Subject: Parcel delivery robot for indoor use

Hello,

We make service robots and sell them through dealers to offices, hotels and apartment buildings. The dealers ask for a robot that takes parcels from the front desk to the recipient in a locked cabinet. Please design one for us: 300 a year, a mid-priced product. Dealers also do the repairs, so the battery must come out with ordinary tools.

It carries 60 kg in all: boxes up to 330 x 280 x 330 mm, and up to 10 kg of letters kept apart from them. The recipient shows a code from a phone, reads the screen and opens the cabinet by hand. Opened, it may reach at most 250 mm out from the robot's side. Locked, it must stand a pull of 300 N on a handle. It stays locked without power, but staff with a key must still get the parcels out.

It runs on hard indoor floors at 0.8 m/s, for 6 hours on a charge. It climbs 5 degree ramps fully loaded, and stands there when it is stopped or loses power. Staff must still be able to push a dead one aside. Lift sills 10 mm high are common. It must never drive forward over a stair edge, and it needs an emergency stop.

It has to pass between desks 550 mm apart and turn round within a 750 mm circle. People should see over it, so keep it below 1250 mm. Two people lift it into a van: 70 kg empty at most.

Our navigation software needs a laser scanner with a clear, level view of at least 220 degrees, low enough to see legs and furniture, and a camera that sees marks on the ceiling. The robot backs up to our existing charging dock. That has two sprung contacts, one above the other, 16 mm apart, with their middle 162 mm above the floor. It gives 42 V at 3 A and sends infrared guide beams.

Regards

---

**What the ramp and the load ask**

The parts add up to about 61 kg empty, so 121 kg loaded. On a 5 degree ramp gravity takes 121 x 9.81 x sin 5° = 103 N, rolling at 2% takes 24 N, and starting at 0.5 m/s² takes 61 N: 188 N in all. On 165 mm wheels that is 188 x 0.0825 / 2 = 7.8 N m a wheel, and 5.2 N m in a steady climb.

**Turning within 750 mm**

Two driven wheels stand at mid-length with a caster at each corner. The farthest point is the console's nose, 285 mm ahead and 180 mm out, which sweeps a 674 mm circle. With the wheels at the back edge the nose would be about 457 mm ahead of the axle, and the circle about 980 mm. That layout is out.

**Keeping the drive wheels on the floor**

With four rigid casters, fixed drive wheels would hang free at the foot of a ramp, where the floor lies about 8 mm below the line between the casters. So each wheel is sprung, with 12 mm of travel down and 15 mm up. Two springs of 3.5 N/mm, pressed 20 mm, give 140 N. With the unit's own 50 N each wheel presses with 190 N. At a friction of 0.6 the pair grips with 2 x 190 x 0.6 = 228 N.

The axle is clamped in a milled 6061 carrier on two 12 mm hardened rods. Four ball bushes guide it, 70 mm apart in height. Peak torque gives 12 / 0.0825 = 145 N at the floor, which puts 145 x 222 / 70 / 2 = 230 N on each lower bush. The wheel stands 61 mm outside the rods; at full upward travel this adds 295 x 61 / 70 / 2 = 129 N across. The drive force also twists the carrier about the upright, which adds 145 x 61 / 90 / 2 = 49 N across. Together that is 291 N, against a rating of 410 N.

The wheels are bought 36 V hub servo motors, rated at 5 N m with a 12 N m peak. They need no reducer, and 93 rpm gives 0.8 m/s.

**Standing still, yet pushable**

Each motor has a spring-applied brake of 8 N m. The pair holds 2 x 8 / 0.0825 = 194 N against 103 N. Two stop buttons are wired in series, one on the back and one on the front under the console; with the back one alone, a person ahead would have to reach past 540 mm of robot. Either button, or a power loss, drops the brakes. A 0.7 Ah reserve pack lifts them while a flush button is held: at 2 A, about 20 minutes in all.

**A low scanner with a wide view**

A scanner on the roof would look over desks and chairs. It goes into a slot in the base, 281 to 327 mm above the floor. The slot's back wall is a blunt V whose sides run back at 43 degrees, which leaves about 260 degrees open. A straight wall at the depth of the V's middle would leave only 213. Nothing stands in the slot's mouth; the base behind it carries the cabinet.

Two drop sensors above the slot see the floor about 535 mm ahead of the front casters' contact. A stop from 0.8 m/s takes 0.08 m of delay and 0.8² / 2 = 0.32 m of braking at 1 m/s².

**Two doors instead of one**

The opening is 420 x 623 mm. One door across it would reach about 400 mm out; two of 206 mm reach 192 mm. They are glazed with 3 mm acrylic and hang on bought concealed hinges. Each door is a 1.5 mm aluminium skin and inner frame, with a welded ladder of steel tubes between them, bonded to the skin, against twist.

Solenoid latches behind a rail at the top stay shut without power. A 300 N pull at the handle puts 300 x 192 / 174 = 331 N on the latch, which is rated at 500 N. Under a cap in the roof a key turns a double crank that pulls both bolts back by 8.9 mm; 6 mm frees a door.

**Floor and shelf**

The cargo floor is 3 mm 5052 aluminium on two bearers with 224 mm between their lips. With 590 N along its middle the stress is 590 x 224 / 4 / (418 x 3² / 6) = 53 MPa. With 100 N in the middle of the 2 mm shelf, its 22 mm back flange alone would see 100 x 396 / 4 / (2 x 22² / 6) = 61 MPa. There is 368 mm of height below the shelf's edge, about 369 mm between the hinges and 321 mm of depth. The shelf's front edge is folded down and back, so that a hand may lean on it.

**Sheet metal at 300 a year**

Moulded panels of this size need large tools that 300 a year would hardly repay. Nearly everything is laser-cut and folded. The base is steel, with a 6 mm bottom plate, which keeps weight low; the cabinet is 5052 aluminium, which saves weight high up. Folds have an inside radius of one thickness, except at the base's rounded corners. Weldments stray, so the cabinet's hood has 3 mm of play round its core and is set to the door opening with shims. The camera housing is turned from acetal, which lets the Wi-Fi antenna inside it work.

**Power, leads and the dock**

The 37 V, 13 Ah pack holds 481 Wh; at 55 W on average that lasts 8.7 hours. Driving loaded without a pause takes more: 37 W for the electronics, 10 W for brakes and contactor and 24 x 0.8 = 19 W at the wheels make 66 W before losses. Over 6 hours the pack gives 80 W, which leaves 14 W for losses. With cells of 2.6 Ah instead of 3.25 Ah, a pack of the same size would give only 64 W. Battery, computer and power board sit on three trays behind a rear cover. The cover carries two brass strips 16 mm apart, 162 mm above the floor, with infrared receivers to find the dock.

The wheels' leads are clamped to the carriers and flex in loops above them. One harness rises behind the slot, through a grommet, and up between liner and hood to the locks, lamps and console. No lead crosses the scanner's view.

**Assembly and service**

Casters and wheel units go onto the bottom plate, then the welded frame, the scanner and the shell. The wheel driver comes up from below on its own plate, and the trays slide in from the back. The cabinet is built and shimmed on the bench, then held by six M6 screws. Its boards come up on a hatch in the ceiling, and the doors are hung last. To change the battery, a dealer takes off the rear cover, pulls the battery's plug and that of the reserve pack, whose lead rises in front of the tray, and undoes two screws. The tray then draws out, and four more screws free the pack from its straps.

**Check against the brief**

- Volume: met; the made pieces need no moulds or dies. Price: not costed; that needs quotes for the parts and the buyer's target price before release.
- Payload of 60 kg and 10 kg of letters: met on paper, at 53 MPa in the floor and 61 MPa in the shelf, where 5052-H32 yields at 130 MPa or more. Box size: met, 330 x 280 x 330 mm in a space of 369 x 321 x 368 mm.
- Code and screen: met; the console has a code reader and a 7 inch touch screen.
- Opened reach: met, 192 mm of 250 mm.
- 300 N pull: to be tested. The latch has margin, but each door is latched only at the top. I estimate 0.13 mm a newton at the free lower corner, so 100 N there opens a gap of about 13 mm. Whether each door needs a second latch at its foot must be settled before release.
- Locked without power, and opened by key: met.
- Speed: met, 0.8 m/s. Running time: to be tested; 8.7 hours at 55 W on average, but if it never stands still, 6 hours only if the losses, still to be measured, stay within 14 W.
- Ramp: met on a plain ramp, with a grip of 228 N against 188 N. Not shown at its foot: once drive wheels and front casters stand on the slope with about 800 N, a loaded start needs 800 x sin 5° + 24 + 61 = 155 N, and grip is only about 160 N at an assumed friction. In a 12 mm hollow on the ramp itself grip is only 127 N: a loaded start would slip, and a steady climb, which takes 127 N too, has nothing to spare. For foot and hollow the wheel springs must be worked out anew. A steady climb takes 5.2 N m a wheel, just over the motors' rating of 5 N m, so the buyer must name the longest ramp, and the motors must be shown to climb it without overheating or give way to larger ones.
- Standing on the ramp: met, 194 N against 103 N. Pushing a dead robot: met, while the reserve pack lasts.
- 10 mm sill: to be tested at 0.5 m/s; missed from rest, where I expect only 4 mm. Once stopped at a sill, the robot must back off over floor it has just crossed and take a run.
- Stair edge: to be tested; the geometry leaves about 130 mm. There are no drop sensors at the back, so reversing must stay limited to docking and these run-ups.
- Emergency stop: met, with one button on the back and one on the front.
- 550 mm gap: met, 417 mm with the casters turned outward. Turning circle: met, 674 mm of 750 mm. Height: met, 1130 mm of 1250 mm.
- Mass: met, about 61 kg of 70 kg.
- Scanner view: met, about 260 degrees against 220. Ceiling camera: met, on the roof. Dock: met, with strips at the height and spacing of its contacts.
- Battery change: met, with a 2.5 mm hex key.

Two more hazards remain. The robot has no bumper. It needs a contact edge round the skirt, wired into the stop circuit, and must slow down near people, since a loaded stop takes 0.8² x 121 / (2 x 194) = 0.2 m. This need is missed: how far the edge must give, and the speed from which that is enough, are still to be worked out. An emergency stop, or a push at the roof of about 25 N by estimate, rocks the empty robot on its springs. The casters must stand further apart, until a test shows that neither tips it; this may cost grip at a ramp's foot. This need is missed too: turned back, the rear casters already reach 263 mm behind the middle, as far as the charging strips, so base and contacts have to be worked out anew with them.

Neither the contact edge nor the wider stance is in the model that follows, and both must be settled before release. Slowing and run-ups are to be settled with the buyer, whose software steers.

design.py (build123d, millimetres) builds the pieces and their assembly, and ends with product, the parts list, where each made piece names the folder of its shop programs. Its other words: bodies: what moves as one, the first standing still; joins: how the copies of a body hold; joints: a tree, each at 0 in the pose drawn; stops: copies that meet at the end of a range; loops: pins that close a linkage; followers: pushed along until they touch; rolls: how it runs on the floor; springs: their two ends; cables: drawn only; order: each copy with the way it comes from, and how far; show: about six seconds of the product at work; along: threaded on before the wire is fixed; carries: the load of its use; yearly: how many are made in a year; spec: the ratings, loads, sizes and flows of such a product; drives: what moves each axis; tools: tool points with their payload. Part 1 of 5:

FILE: design.py
"""Indoor parcel delivery robot: a lit, locked cabinet on a differential chassis.

The screen end is -y and the doors are on +x. Panels of the chassis and the cabinet are drawn
about the robot's centre line on the floor; all other pieces about their own seat.
"""
import math
from collections import defaultdict
from functools import cache

from build123d import *


# Envelope
HALF_W, HALF_L = 180, 255
SKIRT = 120  # lower edge of the shell, top of the bottom plate
SLOT_FLOOR, SLOT_TOP, SLOT_END = 281, 327, -30  # lidar slot
PROW_HALF, PROW_ANGLE, PROW_LAP = 60, 43, 8  # the slot's back wall runs in toward the lidar, and ends in a flat behind it
PROW_Y = SLOT_END - (HALF_W - PROW_HALF) * math.tan(math.radians(PROW_ANGLE))
SEAM, SEAM_GAP = 357, 1  # between chassis and cabinet
ROOF = 1085
CHIN, NOSE, BROW = (-HALF_L, 922), (-285, 985), (-240, ROOF)  # console creases, y and z
CORNER = 15  # upright corners of the shell
OPENING_Y, OPENING_Z = (-195, 225), (415, 1038)  # door opening
MID_Y = sum(OPENING_Y) / 2

# Sheet thicknesses; on the brake the inside radius is one thickness
THIN, SKIN, FRAME_T, THICK, PLATE_T = 1.5, 2, 2.5, 3, 6

# Holes for screws and for the shanks of clinch nuts
CLEAR = {3: 3.4, 4: 4.5, 5: 5.5, 6: 6.6}
CLINCH = {3: (4.2, 6.3, 1.5), 4: (5.4, 7.9, 2), 5: (6.4, 8.7, 2), 6: (8.7, 11, 4)}  # shank, body, height
PITCH = {3: 0.5, 4: 0.7, 5: 0.8, 6: 1}
SINK_D, SINK_RIM, SINK_KEY = 6, 0.2, 2  # countersunk head DIN 7991 M3: across, its rim over the 90 degree cone, key
WIDE = {3: 3.8, 6: 7.5}  # over weld studs and on weldments, which stray further
STUD_D = 3  # clinch studs M3, and their hole
STANDOFF_D, STANDOFF_H = 4.2, 8
BOSS_D, BOSS_FLANGE, BOSS_H, SHORT_BOSS = 6, 7.5, 13, 8  # tapped weld studs M3
GROMMET_HOLE, GROMMET_BORE, LEAD_HOLE, LEAD_BORE, ANTENNA_HOLE, ANTENNA_BORE = 30, 24, 12, 8, 5, 3
GROMMET_FLANGE = {GROMMET_HOLE: (37, 2.2), LEAD_HOLE: (16, 2), ANTENNA_HOLE: (8, 1.5)}  # across, thick
COVER_LAP = 16  # of every hatch; its screws stand in the middle of the lap

# Bottom plate, cross tubes and well
PLATE_X, PLATE_Y, PLATE_R = 170, 246, 10
UNDER = SKIRT - PLATE_T
BAY_X, BAY_Y, LEG_GAP = 44, 84, 28  # openings for leads, wheels and carriers
ARCH_X = (99, 151)  # wheel openings
TUBE, TUBE_WALL, TUBE_Y, TUBE_HALF = 20, 2, 100, 168
HEAD_WAY = {5: 10.5, 6: 11.5}  # the heads pass one wall of the tube and bear on the other
TUBE_BOLTS = [(x, y) for y in (-TUBE_Y, TUBE_Y) for x in (-135, -30, 30, 135)]
WELL_X, WELL_Y, WELL_Z, WELL_ARCH, WELL_BRAKE = 162, TUBE_Y - TUBE / 2, 33, 79, 36
WELL_BOLT_X, WELL_BOLT_Z = 70, UNDER - TUBE / 2

# Casters, 3 inch
CASTER_X, CASTER_Y = 138, 193
CASTER_D, CASTER_W, CASTER_TRAIL = 76, 24, 32
CASTER_PLATE, CASTER_HOLES, CASTER_T, CASTER_RACE = (60, 76), (46, 60), 2, 50
CASTERS = {"front left": (1, -1, 25), "front right": (-1, -1, -50), "rear left": (1, 1, 200), "rear right": (-1, 1, 90)}  # corner, way that the wheel trails

# Drive wheels: 6.5 inch hub servo motors on a 16 mm axle with one flat
WHEEL_D, WHEEL_W, WHEEL_X, RIM_D = 165, 45, 125, 144
AXLE_Z, AXLE_D, AXLE_FLAT, AXLE_END = WHEEL_D / 2, 16, 6, 45
BRAKE_D, BRAKE_X, BRAKE_GAP, BRAKE_LEAD = 94, (80, 100), 1.5, (34, 90)  # the motor's spring-applied brake; its lead's y and z
BACK_IRON = (134, 126, 24, -12)  # steel ring behind the magnets: outside, bore, wide, inner face
CODE_RING, HALL_PITCH = (66, 44, 3.6, -12), 40  # the target of Hall sensors and encoder, sized likewise; degrees between the sensors
DROOP, BUMP = 12, 15  # suspension travel

# Suspension
ROD_X, ROD_Y, ROD_D, ROD_PLAY, ROD_L, ROD_TAP = 64, 45, 12, 0.01, 142, 14  # g6
RING_D, RING_BORE, RING_H = 28, 11.5, 4
BUSH_D, BUSH_L, BUSH_PLAY, BUSH_SUNK = 21, 30, 0.02, 1  # linear ball bush LM12UU, bonded into an H7 seat
CARRIER_T, CARRIER_HALF, LEG_HALF, CARRIER_R = 30, 60, 25, 8
BLOCK_Z, BLOCK_T, BLOCK_HALF, BLOCK_BOLT = 257, 15, 80, 70
HEAD_LOW, HEAD_TOP = SKIRT + RING_H + DROOP, BLOCK_Z - RING_H - BUMP
ROD_SEAT = SKIRT + ROD_L - BLOCK_Z
CAP_T, CAP_BOLT, CAP_GAP, CARRIER_TAP = 10, 17, 0.5, 14
SPRING_Y, POCKET_D, POCKET_DEEP, SPRING_SEAT = 17, 20, 45, 3
SPRING_WIRE, SPRING_D, SPRING_COILS, SPRING_FREE = 2.2, 18.4, 16, 87  # 3.5 N/mm, 70 N each
SPRING_L = BLOCK_Z + SPRING_SEAT - HEAD_TOP + POCKET_DEEP
CLAMP_RISE, LEAD_CLAMP_Z = 16.5, 180  # middle of a harness clamp over its base; the clamp on the carrier

# Battery, 10S4P
BATTERY, BATTERY_SOCKET = (190, 134, 46), (54, 29)
STRAP_Y, STRAP_W, STRAP_BOLT, STRAP_HALF = 30, 24, 112, 121
PAD, SIDE_PAD, PAD_FITTED, SIDE_PAD_Z = (64, STRAP_W, 4), (40, 12, 4), 3, 9  # foam under, over and round the pack
STRAP_H = BATTERY[2] + 2 * PAD_FITTED
RESERVE, RESERVE_AT, RESERVE_HOLES, RESERVE_Z = (78, 62, 19), (-68, 172), (90, 40), 11  # the pack that lifts the brakes of a dead robot

# Inner frame
FRAME_X, FRAME_Y, TOE_H = 168, (-25, 225), 20
BULKHEAD_TOP, BULKHEAD_FOOT, BULKHEAD_LIP = BLOCK_Z + BLOCK_T + FRAME_T, 114, 58
BULKHEAD_FACE = BAY_Y + FRAME_T
PORT_X, PORT_Z = ROD_X - CARRIER_T / 2 - CLAMP_RISE, 195  # ports in the bulkheads for the power leads
SIDE_PORT = (143, 236)  # and for the signal leads
RISER = (40, 103)  # where the harness rises into the cabinet
CABINET_BOLT_X, CABINET_BOLT_PITCH = 151, 95
CABINET_BOLTS = [(x, MID_Y + k * CABINET_BOLT_PITCH) for x in (-CABINET_BOLT_X, CABINET_BOLT_X) for k in range(3)]
DOWELS = [(-100, 0), (100, 200)]
DOWEL_D, DOWEL_L, DOWEL_RIDGE, DOWEL_HEAD, DOWEL_TIP = 6, 12, 6.3, (10.5, 3.6), 1.8  # grooved pin ISO 8746

# Rack behind the service cover: three trays that draw out through the hatch
RACK_X, RACK_Y, RACK_TAB, RACK_NOTCH = 127, 230, (-2, 22), 152  # flanges of the frame's legs; the leads pass between their tabs
BATTERY_TRAY, LOW_TRAY, HIGH_TRAY = TRAYS = 148, 208, 258
TRAY_HALF, TRAY_Y, TRAY_RIM, TRAY_EAR, TRAY_BOLT = RACK_X - 2, (BULKHEAD_FACE + 2, RACK_Y + THIN), 18, 142, (135, 10)
TONGUE_X, TONGUE, TONGUE_TAPER, TONGUE_PLAY = 100, (20, 14), 4, (2, 1)
TRAY_MID = sum(TRAY_Y) / 2

# Electronics in the base
DRIVER, DRIVER_Y, DRIVER_HOLES = (150, 97, 31), -170, (138, 72)
DRIVER_PORTS = {"left": (PORT_X, 30), "right": (-PORT_X, 30), "supply": (-PORT_X, 0), "stop": (PORT_X, 0), "can": (-5, 30)}
BELLY, BELLY_CUT, BELLY_HOLES = (196, 117), (158, 103), (178, 70)  # the driver comes out downward on this plate, and opens the way to lidar and sensors
FOOT, FOOT_T = 12, 2  # mounting flanges of the boxed units
SOCKET, SOCKET_Z = (16, 13, 1.5), 28  # their sockets, of the size of an RJ45 jack, face the hatch over the tray's rim
COMPUTER, COMPUTER_X, COMPUTER_HOLES = (92, 160, 40), -40, (104, 128)
COMPUTER_PORTS = {name: 16 - 24 * k for k, name in enumerate(("supply", "network", "camera", "board", "can", "lidar"))}  # x in the robot
CONVERTER, CONVERTER_X, CONVERTER_HOLES = (74, 70, 40), 85, (86, 40)
CONVERTER_PORTS = {"computer": 63, "cabinet": 85, "supply": 107}
CONTACTOR, CONTACTOR_X, CONTACTOR_HOLES, CONTACTOR_PORTS, CONTACTOR_Z = (54, 40, 46), 95, (66, 20), {"coil": -12, "contacts": 12}, 34
BOARD_T, BOARD_R, BOARD_HOLE = 1.6, 3, 3.2
POWER_BOARD, POWER_BOARD_AT, POWER_BOARD_HOLES = (170, 110), (-35, TRAY_MID), [(x, y) for x in (-80, 0, 80) for y in (-50, 50)]
SENSOR_PLUGS = ("left floor", "right floor", "front right range", "front dock", "front left range",
                "rear right dock", "rear left dock", "rear left range", "rear right range")  # one for each sensor, in a row
POWER_PLUGS = {"battery": (62, -30), "drive": (24, -30), "switch": (40, 30), "contactor": (26.5, -3), "charge": (76, 8), "socket": (76, 24), "converter": (18, 42),
               "coil": (12, -48), "driver stop": (-11, -48), "left brake": (-22, -48), "right brake": (-33, -48), "stop": (-49.5, -48), "reserve": (-38.5, -24.5),
               "computer": (-42, 48), **{name: (-79, 10 * k) for k, name in enumerate(SENSOR_PLUGS, -4)}}  # on the board, from its middle

# Lidar and what the shell carries
LIDAR_D, LIDAR_H, LIDAR_Y, LIDAR_Z, LIDAR_HOLES = 72, 42, -195, 278, (40, 40)
BRACKET_HALF, BRACKET_BOLT_X, BRACKET_BOLT_Z = 45, 25, 250
SENSOR_X, SENSOR_Z, BEACON_X, SENSOR_D, BEACON_D = 37, 161, 11, 12, 6
# Two drop sensors above the slot look out through its mouth, and see the floor 535 ahead of the trailing casters.
# From 0.8 m/s the stop takes 405, with 0.1 s of delay and a ramp of 1 m/s2
FLOOR_SENSOR, FLOOR_SENSOR_BOLT, FLOOR_SENSOR_AIM, FLOOR_SENSOR_UP = (20, 16, 12), 15, 55, 18  # aim from plumb; its place up the bracket
SENSOR_BRACKET, SENSOR_BRACKET_Y, PLUG_WAY = (42, 30, 18), -197, 10  # wide, face, foot; its bend; hole for the sensor's plug
SENSOR_WINDOW, SENSOR_WINDOW_Y, SENSOR_CLAMP_Y = (44, 44), -224, -100  # in the slot's ceiling; the lead's clamp
REAR_SENSOR_AT, REAR_BEACON_AT = (132, 187), (24, 192)  # a pair of each watches and steers the way back onto the dock
SHELL_LIP, SHELL_BOLTS = 232, [(x, y) for y in (-239, 239) for x in (-90, 90)]
HATCH, HATCH_Z, VENT_Z = (290, 190), 236, 245  # service opening: the laden trays pass it
COVER_BOLTS = [(x, HATCH_Z + k * (HATCH[1] + COVER_LAP) / 2) for k in (-1, 1) for x in (-135, 0, 135)]
SWITCH_AT, SWITCH_CUT, SWITCH_TABS, SOCKET_AT = (40, 310), (28.5, 22), (10, 11), (125, 310)
CONTACT_Z, CONTACT_BLOCK, CONTACT_BOLT, CONTACT_WINDOW = 162, (112, 40, 6), 48, (76, 28)
CONTACT_R, CONTACT_SEAT = 6, (9, 2.5)
STRIP, STRIP_PITCH, STRIP_BOLT, STRIP_SUNK, STRIP_R, STRIP_PLAY = (72, 12, 3), 16, 27, 2, 3, 0.4
NUT_H, TERMINAL_T, TERMINAL_BARREL, TERMINAL_L = 2.4, 0.75, 3.3, 15  # nut and ring terminal M3

# Core of the cabinet
# Hood and core are weldments, with 3 of play all round. Two angles in the hood stand on the pan's rim; it is set to the door opening, shimmed,
# and screwed through wide holes
HOOD_PLAY, PAN_TOP, PAN_LEAN, SEAT_X = 3, 386, 10, -35  # the pan's two free flanges lean in and lead the hood
HOOD_BOLT_Z, HOOD_SIDE_BOLTS, HOOD_BACK_BOLTS = 376, (-200, 0, 200), (-90, 90)
HOOD_BOSS_Z, HOOD_BOSS_Y, LINER_EAR = 1056, (MID_Y - 135, MID_Y + 135), 28  # upper fixings, on two ears of the liner
WASHER_D, WASHER_T, SHIMS = 16, 1.2, {3: (14, 14), 4: (36, 18)}  # penny washers; slotted shims, wide and long
LINER_BACK, LINER_TOP, JAMB = -HALF_W + SKIN + SHORT_BOSS + HOOD_PLAY + THIN, OPENING_Z[1] + SKIN, HALF_W - SKIN - HOOD_PLAY
FLOOR_Z, SHELF_Z, FRONT_X = 436, 823, 156  # cargo floor, shelf, and their edge behind the doors
BEARER_WEB, BEARER_FOOT, BEARER_LIP, FLOOR_BOLT_X = 137, 162, 112, 122
FLOOR_BOLT_Y, SILL_BOLT_X, SILL_LIP = (MID_Y - 170, MID_Y, MID_Y + 170), 145.5, 138.5
LEDGE, LEDGE_X, LEDGE_BOLT, BACK_FLANGE = (250, 20), -25, (105, 12), 22  # angles that shelf and top deck lie on
SHELF_EDGE, SHELF_RETURN, PANEL_PLAY = 14, (10, 5), 1  # the return under the edge, back and down
POST_X, POST_DEEP, POST_TOP = (103, 165), 17, 940  # channels that box the liner behind the hinges
CONSOLE_HATCH, CONSOLE_HATCH_AT = (200, 84), (-30, 957)  # in the liner's front wall, to screen, reader and speakers
BOARD_HATCH, BOARD_HATCH_AT = (208, 330), (-35, 9)  # in the top deck; boards and router come down on its cover
DUCT_Z, DUCT_Y, CLAMP_Z, CLAMP_BORE = SEAM + THICK + 38, OPENING_Y[0] - THIN - CLAMP_RISE, (480, 670, 860), 16.4  # way of the harness
LAMP, LAMP_X = (12, 340, 7), 116
RAIL_LOW, RAIL_DEEP, BOLT_X, GUIDES, RAIL_END_BOLT = 1002, 27, 143, (30, 72), 180  # its screws, over the bolts; the inner four guide the release
GUIDE_BOLTS, RAIL_END_BOLTS = ([(BOLT_X, MID_Y + k * y) for y in some for k in (-1, 1)] for some in (GUIDES, [RAIL_END_BOLT]))
DECK_Z = OPENING_Z[1] + SKIN
DOOR_BOARD, DOOR_BOARD_AT, DOOR_BOARD_HOLES = (70, 110), (30, -85), [(x, y) for x in (-30, 30) for y in (-50, 50)]
DOOR_PLUGS = {"harness": (5, -41), "panel": (-27, -25), "router": (-27, 38), "button": (27, -36), "shelf lamp": (27, -24), "front sensor": (27, -12),
              "front latch": (27, 0), "ceiling lamp": (27, 12), "rear latch": (27, 24), "rear sensor": (27, 36)}
PANEL_BOARD, PANEL_BOARD_AT, PANEL_BOARD_HOLES = (100, 72), (-85, -60), [(x, y) for x in (-45, 45) for y in (-31, 31)]
PANEL_PORTS = {"screen": (8, -1, (16, 12, 7)), "reader": (29, -1, (14, 14, 7)), "left speaker": (-12, -1, (8, 8, 6)), "right speaker": (-26, -1, (8, 8, 6)),
               "touch": (-36, -1, (8, 6, 3)), "network": (-14, 1, (16, 21, 13.5)), "door board": (20, 1, (12, 9, 6))}  # side-entry sockets: place, edge, size
ROUTER, ROUTER_AT, ROUTER_HOLES, ROUTER_Z = (70, 64, 24), (-85, 90), (82, 40), 15
ROUTER_PORTS = {"panel": (-14, -1), "base": (14, -1), "antenna": (-14, 1), "supply": (14, 1)}  # place, face
STOP_PLUG, STOP_PLUG_AT = (18, 36, 12), (95, 150)  # parts the lead of stop button and brake button beside the hatch
DECK_PORTS = [(95, MID_Y - 75), (95, MID_Y + 75), (LAMP_X, MID_Y - 192)]

# Doors: u runs from the hinge edge, heights from the lower edge
DOOR_W, DOOR_H, DOOR_T, DOOR_GAP = 206, 618, 16, 2.5
DOOR_Z = OPENING_Z[0] + 2
WINDOW_U, WINDOW_H, WINDOW_R, WINDOW_Z = (44, 176), 270, 9, (155, 447)
REVEAL_U, REVEAL_CUT = 47, 11  # the inner frame's folded reveals stop short of the corners
PANE_T, PANE_LAP, FRAME_PLAY = 3, 4, 0.8
TAPE_T, PANE_PLAY = 1, 1  # glazing tape, and room behind the pane
PULL_U, PULL_Z, PULL, PULL_WALL = 189.5, 550, (14, 58, 11), 1.5
PULL_LIP = 5  # the cup runs on behind the skin, so that the fingertips hook there
HINGE_Z = (60, 471)
# A welded ladder of steel tubes inside each door takes the twist: the free lower corner gives 0.13 mm a newton
STILE, RAIL, LADDER_WALL, BOSS_WAY = (20, 12), (12, 12), 1.5, 8
STILES = {"Meeting stile": (192, (3, 515), [19 + 145 * k for k in range(4)]), "Hinge stile": (22, (92, 438), [102 + 163 * k for k in range(3)])}  # u, ends, screws
RAIL_U, RAIL_Z = (STILES["Hinge stile"][0] + STILE[0] / 2, STILES["Meeting stile"][0] - STILE[0] / 2), (9, sum(WINDOW_Z) / 2)
DOOR_BOLTS = [*[(u, z) for u, _, screws in STILES.values() for z in screws], *[(STILES["Hinge stile"][0], z) for z in (19, 599)]]
HINGE_PLATE_U, HINGE_PLATE_T, HINGE_PLATE_PLAY = (1.8, 44), 4, 0.2  # steel plates on the ends of the hinge stile carry the cups
LOCK_Z = 1020
STRIKER_U, STRIKER_FOOT, STRIKER_BOLTS, STRIKER_L, STRIKER_W, LUG_W = 182, 140, (148, 171), 30, 22, 16
STRIKER_PAD_U, STRIKER_PAD_W, STRIKER_PAD_T = (139, 204), 26, 1  # the bright plate under the striker
BOLT_PLAY, LATCH_GAP, LOCK_PLATE_U = (1, 1.5), 3, 134  # of the bolt in the striker, along the swing and upright
MAGNET_U, MAGNET_Z = 100, 1026  # the door sensor's magnet
BUMPER_U, BUMPER_Z, BUMPER_H = 196, 424.5, HALF_W - DOOR_T - FRONT_X  # rubber stops
REED_U = MAGNET_U - 9  # the magnet faces one blade of the reed switch, since it would not close it from the middle
LATCH, LATCH_HOLES, BOLT, BOLT_IN, BOLT_OUT, STROKE = (22, 52, 22), 36, (8, 7), 16, 9, 10  # solenoid latch
TAIL_D, TAIL_OUT, TAIL_HEAD = 4, 4.5, (9, 3)  # the bolt's tail rod comes out at the back, and ends in a head
DOORS = {"front": (1, OPENING_Y[0], 90), "rear": (-1, OPENING_Y[1], 95)}  # hand, jamb, angle that it stands open

# Concealed hinge, 35 mm cup, inset
CUP_D, CUP_DEPTH, CUP_FLANGE, CUP_SY, CUP_SZ, CUP_EDGE = 35, 11.5, 62, 48, 6, 6.5
HINGE_HX, HINGE_HY, HINGE_PX, HINGE_PZ, HINGE_FOOT, CUP_T, HINGE_OPEN = 37, 32, 8.6, 9.3, 5, 1.2, 95
CUP_U = CUP_EDGE - DOOR_GAP + CUP_D / 2

# Console and roof
GLASS, GLASS_R, PICTURE, SCREEN_CUT = (182, 100, 2), 6, (154, 86), (158, 90)  # the touch glass lies outside, over the window
SCREEN, SCREEN_DROP, SCREEN_TAPE_T = (165, 100, 3.5), 2, 1.5  # standard 7 inch panel, behind the window; its driver ledge is at the bottom
SCREEN_BOLT, SCREEN_CLAMP, SCREEN_PAD = 97, (208, 40), (12, 40, 4)
SCREEN_LEAD, TOUCH_LEAD, TOUCH_SLOT = (-50, -34), (-86, 32), (3, 16)  # where the two flat leads leave
SPEAKER_X, GRILLE_HOLE, GRILLE_PITCH, GRILLE_RINGS = 137, 2, 4.4, 5  # the holes are no finer than the sheet is thick
SPEAKER_W, SPEAKER_PITCH, SPEAKER_CUT, SPEAKER_DEEP, SPEAKER_SEAT, GASKET_T = 52, 42, 48, 32, SHORT_BOSS + 0.8, 10
BASKET, MAGNET_R = 18, 20  # depth of the speaker's basket, radius of its magnet
READER_CUT, READER_GAP, READER_BOLT, LENS_AT, LENS_D = (52, 40), 1, 37, (14, 7), 12
DOME_Y, DOME_D, DOME_H, DOME_BORE, DOME_TOP, DOME_EYE, DOME_PCD, DOME_TAP = 18, 68, 45, 52, 5, 18, 60, 8
CAMERA, CAMERA_BOLT = (34, 34, 26), 13
ANTENNA, ANTENNA_Z = (30, 10, 1), 20  # on the camera's case, inside its plastic housing
BUTTON_AT, BUTTON_D = (105, -190), 16
STOP_Z, STOP_CUP, STOP_LAP, STOP_DEEP, STOP_RIM, STOP_TRAVEL = 1053, (100, 54), 5, 20, 2, 4  # 31 for a finger on each side
STOP_WALL, STOP_FLOOR, STOP_BLEND = 4, 5, 3  # solid, for a blow of the fist
STOP_KEY = (1.5, 0.8)  # the button's key, wide and proud
FRONT_STOP_Z = 850  # the second stop button, under the console
SERIES_Y = HALF_L + STOP_RIM - STOP_DEEP - 30.2  # the lead between the two buttons ends between their tabs
BRAKE_BUTTON_X, BRAKE_BUTTON_HEAD, BRAKE_BUTTON_L, BRAKE_CAP_D, BRAKE_TRAVEL, TAB_L = 100, (18, 2), 26, 12, 2.5, 7  # hold-to-run

# Release: a quarter turn of the key drives two slides apart on the top deck. Their forks pull the bolts by their tails, on the axis, by 9 of the 6 that
# free a door. The lock stands on the same deck, under a cap in the roof
RELEASE_AT, RELEASE_D, RELEASE_FLAT, RELEASE_L, RELEASE_HEAD, RELEASE_PLUG, RELEASE_SQUARE = (BOLT_X, MID_Y), 19, 16, 25, (23, 2.5), 13, 7  # cam lock 19 x 25
RELEASE_Z, LOCK_BRACKET_X, LOCK_BRACKET_W, LOCK_BRACKET_BOLTS = 1074, (90, 116, 160), 36, [(100, MID_Y + k * 10) for k in (-1, 1)]  # toe, web and tip
CAM, CAM_Z, CAM_TURN, CRANK_R, PIN_D, PIN_L = (24, 16), RELEASE_Z - RELEASE_L - 0.2, 90, 7, 3, 10
THROW = 2 * CRANK_R * math.sin(math.radians(CAM_TURN / 2))
SLIDE_W, SLIDE_PLAY, FORK_W, FORK_SLOT, FORK_LOST, FORK_ROOM = 24, 0.3, 11, 5.5, 1, 1
SPACER = (7, 4.2, 2.5)  # outside, bore, long

X, Y, Z = Vector(1, 0, 0), Vector(0, 1, 0), Vector(0, 0, 1)
UP = (Align.CENTER, Align.CENTER, Align.MIN)
DOWN = (Align.CENTER, Align.CENTER, Align.MAX)


# ---------------------------------------------------------------- features

def on(point, way=Z, x=None):
    """A place at point whose z axis points along way."""
    way = Vector(way)
    return Plane(point, x or (Y if abs(way.X) > 0.99 else X - way * way.X), way).location


def grid(size, x=0, y=0):
    """The four corners of a rectangle of holes about x, y."""
    return [(x + i * size[0] / 2, y + j * size[1] / 2) for i in (-1, 1) for j in (-1, 1)]


def shifted(points, x, y=0):
    return [(u + x, v + y) for u, v in points]


def level(points, z):
    return [(x, y, z) for x, y in points]


def folded(plane, line, t, r=None):
    """Section of a folded sheet: line is one face, drawn to sharp corners; the metal lies on its left."""
    r, corners = r or t, [Vector(*p) for p in line]
    ways = [(b - a).normalized() for a, b in zip(corners, corners[1:])]
    sides = []
    for off in (0, t):
        at, edges = corners[0] + Z.cross(ways[0]) * off, []
        for corner, a, b in zip(corners[1:], ways, ways[1:]):
            turn = math.atan2(a.cross(b).Z, a.dot(b))
            back = (r + t if turn > 0 else r) * math.tan(abs(turn) / 2)
            start, end = corner - a * back + Z.cross(a) * off, corner + b * back + Z.cross(b) * off
            if (start - at).length > 1e-6:
                edges.append(Edge.make_line(at, start))
            edges.append(Edge.make_tangent_arc(start, a, end))
            at = end
        end = corners[-1] + Z.cross(ways[-1]) * off
        if (end - at).length > 1e-6:
            edges.append(Edge.make_line(at, end))
        sides.append(edges)
    ends = [Edge.make_line(sides[0][k] @ s, sides[1][k] @ s) for k, s in ((0, 0), (-1, 1))]
    face = Face(Wire([*sides[0], *sides[1], *ends]))
    return plane * (face if face.normal_at().Z > 0 else -face)


def at_y(y):
    """The x-z plane at y; it extrudes toward -y."""
    return Plane.XZ.offset(-y)


def holes(d, points, way=Z, depth=14):
    """Round holes along way, reaching half of depth to each side of the points."""
    with Locations(*[on(p, way) for p in points]):
        Cylinder(d / 2, depth, mode=Mode.SUBTRACT)


def block(xs, ys, zs, mode=Mode.ADD):
    """A box between two x, two y and two z."""
    with Locations(tuple(sum(v) / 2 for v in (xs, ys, zs))):
        Box(*(abs(v[1] - v[0]) for v in (xs, ys, zs)), mode=mode)


def facet(low, high):
    """The outer face of the console between two creases: x across, y up the slope, z outward."""
    a, b = Vector(0, *low), Vector(0, *high)
    return Plane((a + b) / 2, X, X.cross(b - a))


SLOPE, UNDERCUT = facet(NOSE, BROW), facet(CHIN, NOSE)
HOOD_LINE = [(HALF_L, ROOF), BROW, NOSE, CHIN, (-HALF_L, SEAM + SEAM_GAP / 2)]
SHELL_TOP = SEAM - SEAM_GAP / 2
CASTER_BOLTS = [p for a, b, _ in CASTERS.values() for p in grid(CASTER_HOLES, a * CASTER_X, b * CASTER_Y)]
STRAP_BOLTS = grid((2 * STRAP_BOLT, 2 * STRAP_Y))
SENSOR_RISE = Vector(0, -math.cos(math.radians(FLOOR_SENSOR_AIM)), math.sin(math.radians(FLOOR_SENSOR_AIM)))
SENSOR_SEAT = on(SENSOR_RISE * FLOOR_SENSOR_UP, X.cross(SENSOR_RISE))  # on its bracket; z is the way that it looks
SENSOR_BRACKETS = {name: Pos(k * CASTER_X, SENSOR_BRACKET_Y, SLOT_TOP + THIN) for name, k in (("left", 1), ("right", -1))}
FLOOR_SENSOR_BOLTS = [(k * FLOOR_SENSOR_BOLT, 0) for k in (-1, 1)]
RESERVE_BOLTS = grid(RESERVE_HOLES[::-1], *RESERVE_AT)
REAR_SENSORS, REAR_BEACONS = ([(k * x, z) for k in (-1, 1)] for x, z in (REAR_SENSOR_AT, REAR_BEACON_AT))
RACK_BOLTS = [(k * TRAY_BOLT[0], z + TRAY_BOLT[1]) for z in TRAYS for k in (-1, 1)]
PROW = [(HALF_W - THIN, SLOT_END), (PROW_HALF, PROW_Y), (-PROW_HALF, PROW_Y), (THIN - HALF_W, SLOT_END)]
TUBE_HOLES = [(WIDE[6], HEAD_WAY[6], [x for x, y in TUBE_BOLTS if y > 0], Z), (CLEAR[5], HEAD_WAY[5], [-WELL_BOLT_X, WELL_BOLT_X], -Y)]
ROD_FEET = grid((2 * ROD_X, 2 * ROD_Y))
DOME_BOLTS = [(DOME_PCD / 2 * math.cos(math.radians(a)), DOME_PCD / 2 * math.sin(math.radians(a))) for a in (90, 210, 330)]
FLOOR_BOLTS = [(x, y) for x in (-FLOOR_BOLT_X, FLOOR_BOLT_X) for y in FLOOR_BOLT_Y]
HINGE_BOLTS = [(HALF_W - DOOR_T - HINGE_HX, DOOR_Z + z + k * HINGE_HY / 2) for z in HINGE_Z for k in (-1, 1)]
LEDGE_BOLTS = [(LEDGE_X + k * LEDGE_BOLT[0], jamb + hand * LEDGE_BOLT[1]) for hand, jamb, _ in DOORS.values() for k in (-1, 1)]
CUP_BOLTS = [(CUP_U + CUP_SZ, z + k * CUP_SY / 2) for z in HINGE_Z for k in (-1, 1)]
STRIP_BOLTS = grid((2 * STRIP_BOLT, STRIP_PITCH))
LATCH_U = STRIKER_U - THICK - LATCH_GAP  # the latch's nose: the bolt passes the striker by 3, and drawn back clears it by 4
DRIVER_BOLTS, BELLY_BOLTS = grid(DRIVER_HOLES, 0, DRIVER_Y), grid(BELLY_HOLES, 0, DRIVER_Y)
CONSOLE_HATCH_BOLTS, BOARD_HATCH_BOLTS = (grid((size[0] + COVER_LAP, size[1] + COVER_LAP), *at)
                                          for size, at in ((CONSOLE_HATCH, CONSOLE_HATCH_AT), (BOARD_HATCH, BOARD_HATCH_AT)))
BOARD_HATCH_BOLTS += [(x, BOARD_HATCH_AT[1]) for x, _ in BOARD_HATCH_BOLTS[::2]]


def shut_y(door, u):
    """Where u of a shut door lies along the robot."""
    hand, jamb, _ = DOORS[door]
    return jamb + hand * (DOOR_GAP + u)


LATCH_BOLTS = [shut_y(door, LATCH_U - LATCH[1] / 2 + k * LATCH_HOLES / 2) for door in DOORS for k in (-1, 1)]
FORK_Y = shut_y("rear", LATCH_U - LATCH[1] - TAIL_OUT + FORK_LOST) - MID_Y  # the face of a fork that pulls, from the key
FORK_WAY = FORK_W + 2 * FORK_ROOM, STROKE + SKIN + 2 * FORK_ROOM
FORK_WAYS = [(BOLT_X, MID_Y + k * (FORK_Y + (STROKE - SKIN) / 2)) for k in (-1, 1)]
CRANK_PINS = [(k * CRANK_R, 0) for k in (-1, 1)]
HINGE_PLATE_BOLTS = [(CUP_SZ, k * CUP_SY / 2) for k in (-1, 1)]
ANTENNA_LEAD = (0, DOME_Y + (CAMERA[1] + DOME_BORE) / 4)


# ---------------------------------------------------------------- chassis

@cache
def make_bottom_plate():
    with BuildPart() as plate:
        with BuildSketch(Plane.XY.offset(UNDER)):
            RectangleRounded(2 * PLATE_X, 2 * PLATE_Y, PLATE_R)
            with BuildSketch(mode=Mode.SUBTRACT) as opening:
                Rectangle(2 * BAY_X, 2 * BAY_Y)
                Rectangle(2 * ARCH_X[1], 2 * LEG_GAP)
                with GridLocations(sum(ARCH_X), 0, 2, 1):
                    Rectangle(ARCH_X[1] - ARCH_X[0], 2 * BAY_Y)
                with GridLocations(sum(BRAKE_X), 0, 2, 1):
                    Rectangle(BRAKE_X[1] - BRAKE_X[0] + 2 * BRAKE_GAP, BRAKE_D + 2 * BRAKE_GAP)
                fillet(opening.vertices(), 3)
            with Locations((0, DRIVER_Y)):
                RectangleRounded(*BELLY_CUT, 4, mode=Mode.SUBTRACT)
        extrude(amount=PLATE_T)
        holes(6, level(CASTER_BOLTS, UNDER))
        holes(5, level(BELLY_BOLTS, UNDER))
        holes(4, level(RESERVE_BOLTS, UNDER))
        holes(CLEAR[6], level(TUBE_BOLTS + ROD_FEET, UNDER))  # the rods' feet are tightened last, where the carrier leads them
        holes(CLEAR[4], level(SHELL_BOLTS, UNDER))
    return plate.part


@cache
def make_belly_plate():
    with BuildPart() as plate:
        with BuildSketch(Plane.XY.offset(UNDER)):
            with Locations((0, DRIVER_Y)):
                RectangleRounded(*BELLY, 6)
        extrude(amount=-FRAME_T)
        holes(CLEAR[5], level(BELLY_BOLTS, UNDER))
        holes(CLINCH[4][0], level(DRIVER_BOLTS, UNDER))
    return plate.part


@cache
def make_cross_tube():
    """The bottom plate lies on +z and the well on -y."""
    with BuildPart() as tube:
        with BuildSketch(Plane.YZ):
            RectangleRounded(TUBE, TUBE, TUBE_WALL + 0.5)
            RectangleRounded(TUBE - 2 * TUBE_WALL, TUBE - 2 * TUBE_WALL, 0.5, mode=Mode.SUBTRACT)
        extrude(amount=TUBE_HALF, both=True)
        for shank, head, xs, way in TUBE_HOLES:
            holes(shank, [X * x + way * TUBE / 2 for x in xs], way)
            holes(head, [X * x - way * TUBE / 2 for x in xs], way)
    return tube.part


@cache
def make_well():
    bend = 2 * SKIN
    with BuildPart() as well:
        extrude(folded(Plane.XZ, [(-WELL_X, UNDER), (-WELL_X, WELL_Z), (WELL_X, WELL_Z), (WELL_X, UNDER)], SKIN), amount=WELL_Y - bend, both=True)
        extrude(folded(Plane.YZ, [(-WELL_Y, UNDER), (-WELL_Y, WELL_Z), (WELL_Y, WELL_Z), (WELL_Y, UNDER)], SKIN), amount=WELL_X - bend, both=True)
        for k in (-1, 1):  # the walls run on to close the corners
            block((k * WELL_X, k * (WELL_X - SKIN)), (0.5 - WELL_Y, WELL_Y - 0.5), (WELL_Z + bend, UNDER))
            block((0.5 + SKIN - WELL_X, WELL_X - SKIN - 0.5), (k * WELL_Y, k * (WELL_Y - SKIN)), (WELL_Z + bend, UNDER))
        with BuildSketch(Plane.XY.offset(WELL_Z)) as opening:
            with GridLocations(2 * WHEEL_X, 0, 2, 1):
                Rectangle(WHEEL_W + 5, 2 * WELL_ARCH)
            with GridLocations(sum(BRAKE_X), 0, 2, 1):
                Rectangle(BRAKE_X[1] - BRAKE_X[0] + 2 * BRAKE_GAP, 2 * WELL_BRAKE)
            fillet(opening.vertices(), 3)
        extrude(amount=SKIN, mode=Mode.SUBTRACT)
        holes(CLINCH[5][0], level(grid((2 * WELL_BOLT_X, 2 * WELL_Y)), WELL_BOLT_Z), Y)
    return well.part


@cache
def make_battery_strap():
    leg = BATTERY[0] / 2 + PAD_FITTED
    with BuildPart() as strap:
        extrude(folded(Plane.XZ, [(-STRAP_HALF, 0), (-leg, 0), (-leg, STRAP_H), (leg, STRAP_H), (leg, 0), (STRAP_HALF, 0)], THIN), amount=STRAP_W / 2,
                both=True)
        holes(CLEAR[4], [(k * STRAP_BOLT, 0, 0) for k in (-1, 1)])
    return strap.part


@cache
def make_foam_pad(size):
    with BuildPart() as pad:
        with BuildSketch():
            RectangleRounded(*size[:2], 2)
        extrude(amount=size[2])
    return pad.part


@cache
def make_frame_arch():
    with BuildPart() as arch:
        extrude(folded(at_y(FRAME_Y[1]), [(FRAME_X, SKIRT), (FRAME_X, SEAM), (-FRAME_X, SEAM), (-FRAME_X, SKIRT)], FRAME_T), amount=FRAME_Y[1] - FRAME_Y[0])
        for x in (-FRAME_X, FRAME_X - FRAME_T):  # the legs reach forward under the slot, and back the plate over the front casters
            with BuildSketch(Plane.YZ.offset(x)):
                Polygon((-FRAME_Y[1], SKIRT), (FRAME_Y[0], SKIRT), (FRAME_Y[0], BULKHEAD_TOP), (-BULKHEAD_FACE - 5, BULKHEAD_TOP),
                        (-FRAME_Y[1], SKIRT + TOE_H), align=None)
            extrude(amount=FRAME_T)
        with BuildSketch(Plane.YZ):  # windows onto the springs
            with Locations((0, PORT_Z + 10)):
                RectangleRounded(110, 70, 15)
        extrude(amount=FRAME_X, both=True, mode=Mode.SUBTRACT)
        low, high = TRAYS[0] + RACK_TAB[0], TRAYS[-1] + RACK_TAB[1]
        for k in (-1, 1):  # flanges of the rack
            extrude(folded(Plane.XY.offset(low), [(k * FRAME_X, FRAME_Y[1] - 5), (k * FRAME_X, RACK_Y), (k * RACK_X, RACK_Y)][::k], FRAME_T), amount=high - low)
        for below, above in zip(TRAYS, TRAYS[1:]):
            block((-RACK_NOTCH, RACK_NOTCH), (RACK_Y - FRAME_T, RACK_Y), (below + RACK_TAB[1], above + RACK_TAB[0]), Mode.SUBTRACT)
        holes(CLINCH[4][0], [(x, RACK_Y, z) for x, z in RACK_BOLTS], Y)
        holes(CLINCH[6][0], level(CABINET_BOLTS, SEAM))
        holes(DOWEL_D, level(DOWELS, SEAM))
        holes(GROMMET_HOLE + 14, level([RISER], SEAM))
        holes(24, [(k * ROD_X, BLOCK_BOLT, SEAM) for k in (-1, 1)])  # ways for the driver
    return arch.part


@cache
def make_bulkhead():
    with BuildPart() as wall:
        extrude(folded(Plane.YZ, [(BULKHEAD_LIP, BULKHEAD_TOP - FRAME_T), (BAY_Y, BULKHEAD_TOP - FRAME_T), (BAY_Y, SKIRT), (BULKHEAD_FOOT, SKIRT)], FRAME_T),
                amount=FRAME_X - FRAME_T, both=True)
        holes(CLINCH[6][0], [(x, y, SKIRT) for x, y in TUBE_BOLTS if y > 0])
        holes(WIDE[6], [(k * ROD_X, BLOCK_BOLT, BULKHEAD_TOP) for k in (-1, 1)])
        holes(GROMMET_HOLE, [(k * x, BAY_Y, z) for k in (-1, 1) for x, z in ((PORT_X, PORT_Z), SIDE_PORT)], Y)
        with BuildSketch(at_y(BULKHEAD_FACE)):  # the trays' tongues lie in these slots
            with Locations(*[(k * TONGUE_X, z + (TONGUE_PLAY[1] - THIN) / 2) for k in (-1, 1) for z in TRAYS]):
                Rectangle(TONGUE[0] + TONGUE_PLAY[0], THIN + TONGUE_PLAY[1])
        extrude(amount=FRAME_T, mode=Mode.SUBTRACT)
        holes(CLINCH[4][0], [(k * BRACKET_BOLT_X, BAY_Y, BRACKET_BOLT_Z) for k in (-1, 1)], Y)
    return wall.part


@cache
def make_lidar_bracket():
    tip, root = LIDAR_Y - LIDAR_D / 2, -BULKHEAD_FACE
    with BuildPart() as bracket:
        extrude(folded(Plane.YZ, [(root, BRACKET_BOLT_Z - 16), (root, LIDAR_Z), (tip, LIDAR_Z)], SKIN), amount=BRACKET_HALF - 2 * SKIN, both=True)
        extrude(folded(at_y(root - 2 * SKIN), [(BRACKET_HALF, LIDAR_Z - 20), (BRACKET_HALF, LIDAR_Z), (-BRACKET_HALF, LIDAR_Z), (-BRACKET_HALF, LIDAR_Z - 20)],
                       SKIN), amount=root - 2 * SKIN - tip)
        holes(CLEAR[4], [(k * BRACKET_BOLT_X, root, BRACKET_BOLT_Z) for k in (-1, 1)], Y)
        holes(CLEAR[3], level(grid(LIDAR_HOLES, 0, LIDAR_Y), LIDAR_Z))
        holes(20, [(0, LIDAR_Y, LIDAR_Z)])
    return bracket.part


def flange_bolts(pattern, x, y=0):
    """The screws of a boxed unit whose flanges lie along y."""
    return grid(pattern[::-1], x, y)


def tray(nuts, standoffs=()):
    """A tray of the rack, its top at z = 0: two tongues enter the bulkhead, and two ears are screwed to the frame."""
    x, y, bend, half = TRAY_HALF, (TRAY_Y[1] - TRAY_Y[0]) / 2, 2 * THIN, TONGUE[0] / 2
    with BuildPart() as sheet:
        extrude(folded(Plane.XZ, [(-x, TRAY_RIM), (-x, -THIN), (x, -THIN), (x, TRAY_RIM)], THIN), amount=y - bend, both=True)
        extrude(folded(Plane.YZ, [(0, -THIN), (y, -THIN), (y, TRAY_RIM)], THIN), amount=x - bend, both=True)
        extrude(folded(Plane.YZ, [(-y, TRAY_RIM), (-y, -THIN), (0, -THIN)], THIN), amount=TONGUE_X - half - 2 * bend, both=True)
        block((-TRAY_EAR, TRAY_EAR), (y - THIN, y), (THIN, TRAY_RIM))
        with BuildSketch():
            with Locations(*[(k * TONGUE_X, bend - y) for k in (-1, 1)]):
                side = [(half - TONGUE_TAPER, -TONGUE[1]), (half, TONGUE_TAPER - TONGUE[1]), (half, 0)]
                Polygon(*side, *[(-u, v) for u, v in side[::-1]], align=None)
        extrude(amount=-THIN)
        holes(CLEAR[4], [(k * TRAY_BOLT[0], y, TRAY_BOLT[1]) for k in (-1, 1)], Y)
        holes(CLINCH[4][0], level(nuts, 0))
        if standoffs:
            holes(STANDOFF_D, level(standoffs, 0))
    return sheet.part


@cache
def make_battery_tray():
    return tray(STRAP_BOLTS)


@cache
def make_computer_tray():
    return tray(flange_bolts(COMPUTER_HOLES, COMPUTER_X) + flange_bolts(CONVERTER_HOLES, CONVERTER_X))


@cache
def make_power_tray():
    return tray(flange_bolts(CONTACTOR_HOLES, CONTACTOR_X), shifted(POWER_BOARD_HOLES, POWER_BOARD_AT[0]))


def bare_board(size, pattern):
    with BuildPart() as board:
        with BuildSketch():
            RectangleRounded(*size, BOARD_R)
        extrude(amount=BOARD_T)
        holes(BOARD_HOLE, level(pattern, 0))
    return board.part


@cache
def make_power_board():
    return bare_board(POWER_BOARD, POWER_BOARD_HOLES)


@cache
def make_door_board():
    return bare_board(DOOR_BOARD, DOOR_BOARD_HOLES)


# ---------------------------------------------------------------- suspension

@cache
def make_wheel_carrier():
    """About the axle, which lies along x."""
    low, top, toe = HEAD_LOW - AXLE_Z, HEAD_TOP - AXLE_Z, CAP_GAP - AXLE_FLAT
    half = [(LEG_HALF, toe), (LEG_HALF, low), (CARRIER_HALF, low), (CARRIER_HALF, top)]
    with BuildPart() as carrier:
        with BuildSketch(Plane.YZ) as side:
            Polygon(*half, *[(-y, z) for y, z in half[::-1]], align=None)
            fillet([v for v in side.vertices() if (round(abs(v.X), 3), round(v.Y, 3)) == half[1]], CARRIER_R)
            with Locations((0, -AXLE_D / 2)):  # seat of the hub motor's 16 mm axle
                SlotCenterToCenter(AXLE_D, AXLE_D, rotation=90, mode=Mode.SUBTRACT)
        extrude(amount=CARRIER_T / 2, both=True)
        for z, way in ((top, Z), (low, -Z)):  # bush seats with their lead-ins
            with Locations(*[on((0, k * ROD_Y, z), way) for k in (-1, 1)]):
                CounterSinkHole(BUSH_D / 2, BUSH_D / 2 + 0.4, depth=top - low, counter_sink_angle=90)
        with Locations(*[(0, k * SPRING_Y, top) for k in (-1, 1)]):  # pockets of the springs
            CounterSinkHole(POCKET_D / 2, POCKET_D / 2 + 0.9, depth=POCKET_DEEP, counter_sink_angle=90)
        with Locations(*[on((0, k * CAP_BOLT, toe), -Z) for k in (-1, 1)]):
            Cylinder(3, CARRIER_TAP, align=DOWN, mode=Mode.SUBTRACT)
            Cylinder(2.5, CARRIER_TAP + 4, align=DOWN, mode=Mode.SUBTRACT)
    return carrier.part


@cache
def make_axle_cap():
    with BuildPart() as cap:
        Box(CARRIER_T, 2 * LEG_HALF, CAP_T, align=DOWN)
        holes(CLEAR[6], [(0, k * CAP_BOLT, 0) for k in (-1, 1)], Z, 3 * CAP_T)
    return cap.part


@cache
def make_upper_block():
    with BuildPart() as bar:
        Box(CARRIER_T, 2 * BLOCK_HALF, BLOCK_T, align=UP)
        holes(6, [(0, k * BLOCK_BOLT, 0) for k in (-1, 1)], Z, 3 * BLOCK_T)
        holes(CLEAR[6], [(0, k * ROD_Y, 0) for k in (-1, 1)], Z, 3 * BLOCK_T)
        with Locations(*[on((0, k * ROD_Y, 0), -Z) for k in (-1, 1)]):  # pilots for the rods
            CounterSinkHole(ROD_D / 2, ROD_D / 2 + 0.4, depth=ROD_SEAT, counter_sink_angle=90)
        holes(POCKET_D, [(0, k * SPRING_Y, 0) for k in (-1, 1)], Z, 2 * SPRING_SEAT)  # seats of the springs
    return bar.part


@cache
def make_guide_rod():
    with BuildPart() as rod:
        Cylinder((ROD_D - ROD_PLAY) / 2, ROD_L, align=UP)
        chamfer(rod.edges().filter_by(GeomType.CIRCLE), 0.5)
        with Locations(on((0, 0, ROD_L)), on((0, 0, 0), -Z)):
            Cylinder(3, ROD_TAP, align=DOWN, mode=Mode.SUBTRACT)
            Cylinder(2.5, ROD_TAP + 4, align=DOWN, mode=Mode.SUBTRACT)
    return rod.part


def ring(outer, inner, height, z=0):
    with BuildPart() as tube:
        with BuildSketch(Plane.XY.offset(z)):
            Circle(outer / 2)
            Circle(inner / 2, mode=Mode.SUBTRACT)
        extrude(amount=height)
    return tube.part


@cache
def make_wheel_spring():
    return ring(SPRING_D, SPRING_D - 2 * SPRING_WIRE, SPRING_L)


# ---------------------------------------------------------------- shell of the base

def shell_side(hand):
    end = HALF_W - CORNER
    with BuildPart() as side:
        extrude(folded(Plane.XY.offset(SKIRT), [(end, -HALF_L), (HALF_W, -HALF_L), (HALF_W, HALF_L), (end, HALF_L)], THIN, CORNER - THIN),
                amount=SLOT_FLOOR - SKIRT)
        extrude(folded(Plane.XY.offset(SLOT_FLOOR), [(HALF_W, SLOT_END), (HALF_W, HALF_L), (end, HALF_L)], THIN, CORNER - THIN), amount=SHELL_TOP - SLOT_FLOOR)
        with BuildSketch(Plane.YZ.offset(HALF_W)) as band:  # above the slot
            Polygon((-HALF_L, SLOT_TOP), (SLOT_END, SLOT_TOP), (SLOT_END, SHELL_TOP), (-HALF_L, SHELL_TOP), align=None)
            fillet(band.vertices().sort_by_distance((-HALF_L, SLOT_TOP, 0))[0], 2 * THIN)
        extrude(amount=-THIN)
        if hand < 0:
            mirror(about=Plane.YZ, mode=Mode.REPLACE)
    return side.part


@cache
def make_shell_left():
    return shell_side(1)


@cache
def make_shell_right():
    return shell_side(-1)


@cache
def make_shell_front():
    with BuildPart() as front:
        extrude(folded(Plane.YZ, [(-HALF_L, SLOT_FLOOR), (-HALF_L, SKIRT), (-SHELL_LIP, SKIRT)], THIN), amount=HALF_W - CORNER, both=True)
        holes(CLINCH[4][0], [(x, y, SKIRT) for x, y in SHELL_BOLTS if y < 0])
        holes(SENSOR_D + 0.3, [(k * SENSOR_X, -HALF_L, SENSOR_Z) for k in (-1, 1)], Y)
        holes(BEACON_D + 0.2, [(BEACON_X, -HALF_L, SENSOR_Z)], Y)
    return front.part

@cache
def make_shell_back():
    with BuildPart() as back:
        extrude(folded(Plane.YZ, [(SHELL_LIP, SKIRT), (HALF_L, SKIRT), (HALF_L, SHELL_TOP)], THIN), amount=HALF_W - CORNER, both=True)
        with BuildSketch(at_y(HALF_L)):
            with Locations((0, HATCH_Z)):
                RectangleRounded(*HATCH, 8)
        extrude(amount=THIN, mode=Mode.SUBTRACT)
        holes(CLINCH[4][0], [(x, y, SKIRT) for x, y in SHELL_BOLTS if y > 0])
        holes(CLINCH[4][0], [(x, HALF_L, z) for x, z in COVER_BOLTS], Y)
    return back.part


def behind_prow():
    """What deck and ceiling leave open behind the slot's wall."""
    with BuildSketch() as notch:
        Polygon(*[(x, y + PROW_LAP) for x, y in PROW[::-1]], align=None)
    return notch.sketch


@cache
def make_slot_deck():
    with BuildPart() as deck:
        block((THIN - HALF_W, HALF_W - THIN), (THIN - HALF_L, SLOT_END + THIN), (SLOT_FLOOR - THIN, SLOT_FLOOR))
        fillet(deck.edges().filter_by(Axis.Z).group_by(Axis.Y)[0], CORNER - THIN)
        extrude(behind_prow(), amount=SEAM, mode=Mode.SUBTRACT)
        holes(LIDAR_D + 4, [(0, LIDAR_Y, SLOT_FLOOR)])
    return deck.part


@cache
def make_slot_wall():
    tabs = [(x, y + 2 * PROW_LAP) for x, y in (PROW[0], PROW[-1])]
    with BuildPart() as wall:
        extrude(folded(Plane.XY.offset(SLOT_FLOOR), [tabs[1], *PROW[::-1], tabs[0]], THIN), amount=SLOT_TOP - SLOT_FLOOR)
    return wall.part


@cache
def make_slot_ceiling():
    with BuildPart() as ceiling:
        extrude(folded(Plane.YZ, [(-HALF_L, SHELL_TOP), (-HALF_L, SLOT_TOP), (SLOT_END + THIN, SLOT_TOP)], THIN), amount=HALF_W - THIN, both=True)
        extrude(behind_prow(), amount=SEAM, mode=Mode.SUBTRACT)
        with BuildSketch(Plane.XY.offset(SLOT_TOP)):  # the drop sensors look, and come out, through these windows
            with Locations(*[(k * CASTER_X, SENSOR_WINDOW_Y) for k in (-1, 1)]):
                RectangleRounded(*SENSOR_WINDOW, 4)
        extrude(amount=THIN, mode=Mode.SUBTRACT)
    return ceiling.part


@cache
def make_sensor_bracket():
    """Its foot lies on z = 0, and its face leans out toward -y."""
    wide, face, foot = SENSOR_BRACKET
    with BuildPart() as bracket:
        extrude(folded(Plane.YZ, [(face * SENSOR_RISE.Y, face * SENSOR_RISE.Z), (0, 0), (foot, 0)], THIN), amount=wide / 2, both=True)
        with BuildSketch(Plane(SENSOR_SEAT)):
            Circle(PLUG_WAY / 2)
            with Locations(*FLOOR_SENSOR_BOLTS):
                Circle(CLINCH[3][0] / 2)
        extrude(amount=-THIN, mode=Mode.SUBTRACT)
    return bracket.part


@cache
def make_service_cover():
    """Its inner face at z = 0; x across and y up as seen from outside."""
    with BuildPart() as cover:
        with BuildSketch():
            RectangleRounded(HATCH[0] + 2 * COVER_LAP, HATCH[1] + 2 * COVER_LAP, 8)
            with Locations(*[(x, z - HATCH_Z) for x, z in COVER_BOLTS]):
                Circle(CLEAR[4] / 2, mode=Mode.SUBTRACT)
            with Locations((-SWITCH_AT[0], SWITCH_AT[1] - HATCH_Z)):
                Rectangle(*SWITCH_CUT, mode=Mode.SUBTRACT)
            with Locations(*[(-x, z - HATCH_Z) for x, z in (SOCKET_AT, *REAR_SENSORS)]):
                Circle(SENSOR_D / 2 + 0.15, mode=Mode.SUBTRACT)
            with Locations(*[(-x, z - HATCH_Z) for x, z in REAR_BEACONS]):
                Circle(BEACON_D / 2 + 0.15, mode=Mode.SUBTRACT)
            with Locations((0, CONTACT_Z - HATCH_Z)):
                RectangleRounded(*CONTACT_WINDOW, 3, mode=Mode.SUBTRACT)
                with GridLocations(2 * CONTACT_BOLT, 0, 2, 1):
                    Circle(CLINCH[4][0] / 2, mode=Mode.SUBTRACT)
            with Locations((0, VENT_Z - HATCH_Z)):  # vents: air enters low and leaves high
                with GridLocations(60, 10, 4, 8):
                    SlotOverall(50, 4, mode=Mode.SUBTRACT)
        extrude(amount=THIN)
    return cover.part


@cache
def make_contact_block():
    with BuildPart() as base:
        with BuildSketch():
            RectangleRounded(*CONTACT_BLOCK[:2], CONTACT_R)
        extrude(amount=CONTACT_BLOCK[2])
        with BuildSketch(Plane.XY.offset(CONTACT_BLOCK[2])):
            with GridLocations(0, STRIP_PITCH, 1, 2):
                RectangleRounded(STRIP[0] + STRIP_PLAY, STRIP[1] + STRIP_PLAY, STRIP_R + STRIP_PLAY / 2)
        extrude(amount=-STRIP_SUNK, mode=Mode.SUBTRACT)
        holes(CLEAR[3], level(STRIP_BOLTS, 0))
        with Locations(*[(k * CONTACT_BOLT, 0, CONTACT_BLOCK[2]) for k in (-1, 1)]):
            CounterBoreHole(CLEAR[4] / 2, CONTACT_SEAT[0] / 2, CONTACT_SEAT[1])
    return base.part


@cache
def make_contact_strip():
    with BuildPart() as strip:
        with BuildSketch():
            RectangleRounded(*STRIP[:2], STRIP_R)
        extrude(amount=STRIP[2])
        holes(STUD_D, [(k * STRIP_BOLT, 0, 0) for k in (-1, 1)])
    return strip.part


# ---------------------------------------------------------------- core of the cabinet

@cache
def make_floor_pan():
    x, y, bend = JAMB, HALF_L - SKIN - HOOD_PLAY, 3.5 * THICK
    lean = (PAN_TOP - SEAM) * math.tan(math.radians(PAN_LEAN))
    with BuildPart() as pan:
        extrude(folded(Plane.XZ, [(-x, PAN_TOP), (-x, SEAM), (x, SEAM), (x - lean, PAN_TOP)], THICK), amount=y - bend, both=True)
        extrude(folded(Plane.YZ, [(lean - y, PAN_TOP), (-y, SEAM), (y, SEAM), (y, PAN_TOP)], THICK), amount=x - bend, both=True)
        holes(CLEAR[6] + 0.4, level(CABINET_BOLTS, SEAM))
        holes(DOWEL_RIDGE + 0.3, level(DOWELS, SEAM))
        holes(GROMMET_HOLE, level([RISER], SEAM))
        holes(CLINCH[4][0], [(-x, v, HOOD_BOLT_Z) for v in HOOD_SIDE_BOLTS], X)
        holes(CLINCH[4][0], [(u, y, HOOD_BOLT_Z) for u in HOOD_BACK_BOLTS], Y)
    return pan.part


@cache
def make_floor_bearer():
    """About the middle of the cargo floor; the holes that take no screw are plug-welded."""
    top = FLOOR_Z - THICK - SEAM - THICK
    with BuildPart() as bearer:
        extrude(folded(Plane.XZ, [(BEARER_LIP, top - SKIN), (BEARER_WEB - SKIN, top - SKIN), (BEARER_WEB - SKIN, 0), (BEARER_FOOT, 0)], SKIN),
                amount=OPENING_Y[1] - MID_Y - 2, both=True)
        holes(CLEAR[6] + 0.4, [(CABINET_BOLT_X, k * CABINET_BOLT_PITCH, 0) for k in range(-2, 3)])
        holes(CLINCH[4][0], [(FLOOR_BOLT_X, y - MID_Y, top) for y in FLOOR_BOLT_Y])
    return bearer.part


@cache
def make_liner():
    front, rear = OPENING_Y
    foot = SEAM + THICK
    with BuildPart() as liner:
        extrude(folded(Plane.XY.offset(foot), [(JAMB, front), (LINER_BACK, front), (LINER_BACK, rear), (JAMB, rear)], THIN), amount=LINER_TOP - foot)
        block((POST_X[1], HALF_W), (-HALF_L, HALF_L), (SEAM, PAN_TOP + 2), Mode.SUBTRACT)  # clears the pan's flange
        with BuildSketch(Plane.YZ.offset(LINER_BACK)):  # ears for the hood
            with Locations(*[(y, LINER_TOP) for y in HOOD_BOSS_Y]):
                RectangleRounded(LINER_EAR, 2 * (HOOD_BOSS_Z - LINER_TOP) + LINER_EAR, 6)
        extrude(amount=-THIN)
        with BuildSketch(at_y(front)):
            with Locations(CONSOLE_HATCH_AT):
                RectangleRounded(*CONSOLE_HATCH, 8)
        extrude(amount=THIN, mode=Mode.SUBTRACT)
        holes(GROMMET_HOLE, [(RISER[0], front, DUCT_Z)], Y)
        holes(CLINCH[4][0], [(x, front, z) for x, z in CONSOLE_HATCH_BOLTS], Y)
        holes(CLINCH[4][0], [(x, y, z) for y in OPENING_Y for x, z in HINGE_BOLTS], Y)
        holes(3 + 2 * HOOD_PLAY, [(LINER_BACK, y, HOOD_BOSS_Z) for y in HOOD_BOSS_Y], X)
        holes(LEAD_HOLE, [(LAMP_X, front, SHELF_Z - 12)], Y)
    return liner.part


@cache
def make_hinge_post():
    """A channel whose legs stand on y = 0."""
    half = (POST_X[1] - POST_X[0]) / 2
    with BuildPart() as post:
        extrude(folded(Plane.XY, [(half, 0), (half, POST_DEEP), (-half, POST_DEEP), (-half, 0)], THIN), amount=POST_TOP - SEAM - THICK)
    return post.part


@cache
def make_ledge():
    """An angle against y = 0, its top at z = 0."""
    with BuildPart() as ledge:
        extrude(folded(Plane.YZ, [(LEDGE[1], 0), (0, 0), (0, -LEDGE[1])], THIN), amount=LEDGE[0] / 2, both=True)
        holes(CLINCH[4][0], [(k * LEDGE_BOLT[0], LEDGE_BOLT[1], 0) for k in (-1, 1)])
    return ledge.part


def hatch_cover(size, at, screws):
    with BuildPart() as cover:
        with BuildSketch():
            RectangleRounded(size[0] + 2 * COVER_LAP, size[1] + 2 * COVER_LAP, 8)
        extrude(amount=THIN)
        holes(CLEAR[4], level(shifted(screws, -at[0], -at[1]), 0))
    return cover.part


@cache
def make_console_hatch():
    return hatch_cover(CONSOLE_HATCH, CONSOLE_HATCH_AT, CONSOLE_HATCH_BOLTS)


@cache
def make_board_hatch():
    with BuildPart() as cover:
        add(hatch_cover(BOARD_HATCH, BOARD_HATCH_AT, BOARD_HATCH_BOLTS))
        spots = shifted(DOOR_BOARD_HOLES, *DOOR_BOARD_AT) + shifted(PANEL_BOARD_HOLES, *PANEL_BOARD_AT)
        for d, some in ((STANDOFF_D, spots), (CLINCH[4][0], flange_bolts(ROUTER_HOLES, *ROUTER_AT))):
            holes(d, level(shifted(some, -BOARD_HATCH_AT[0], -BOARD_HATCH_AT[1]), 0))
    return cover.part
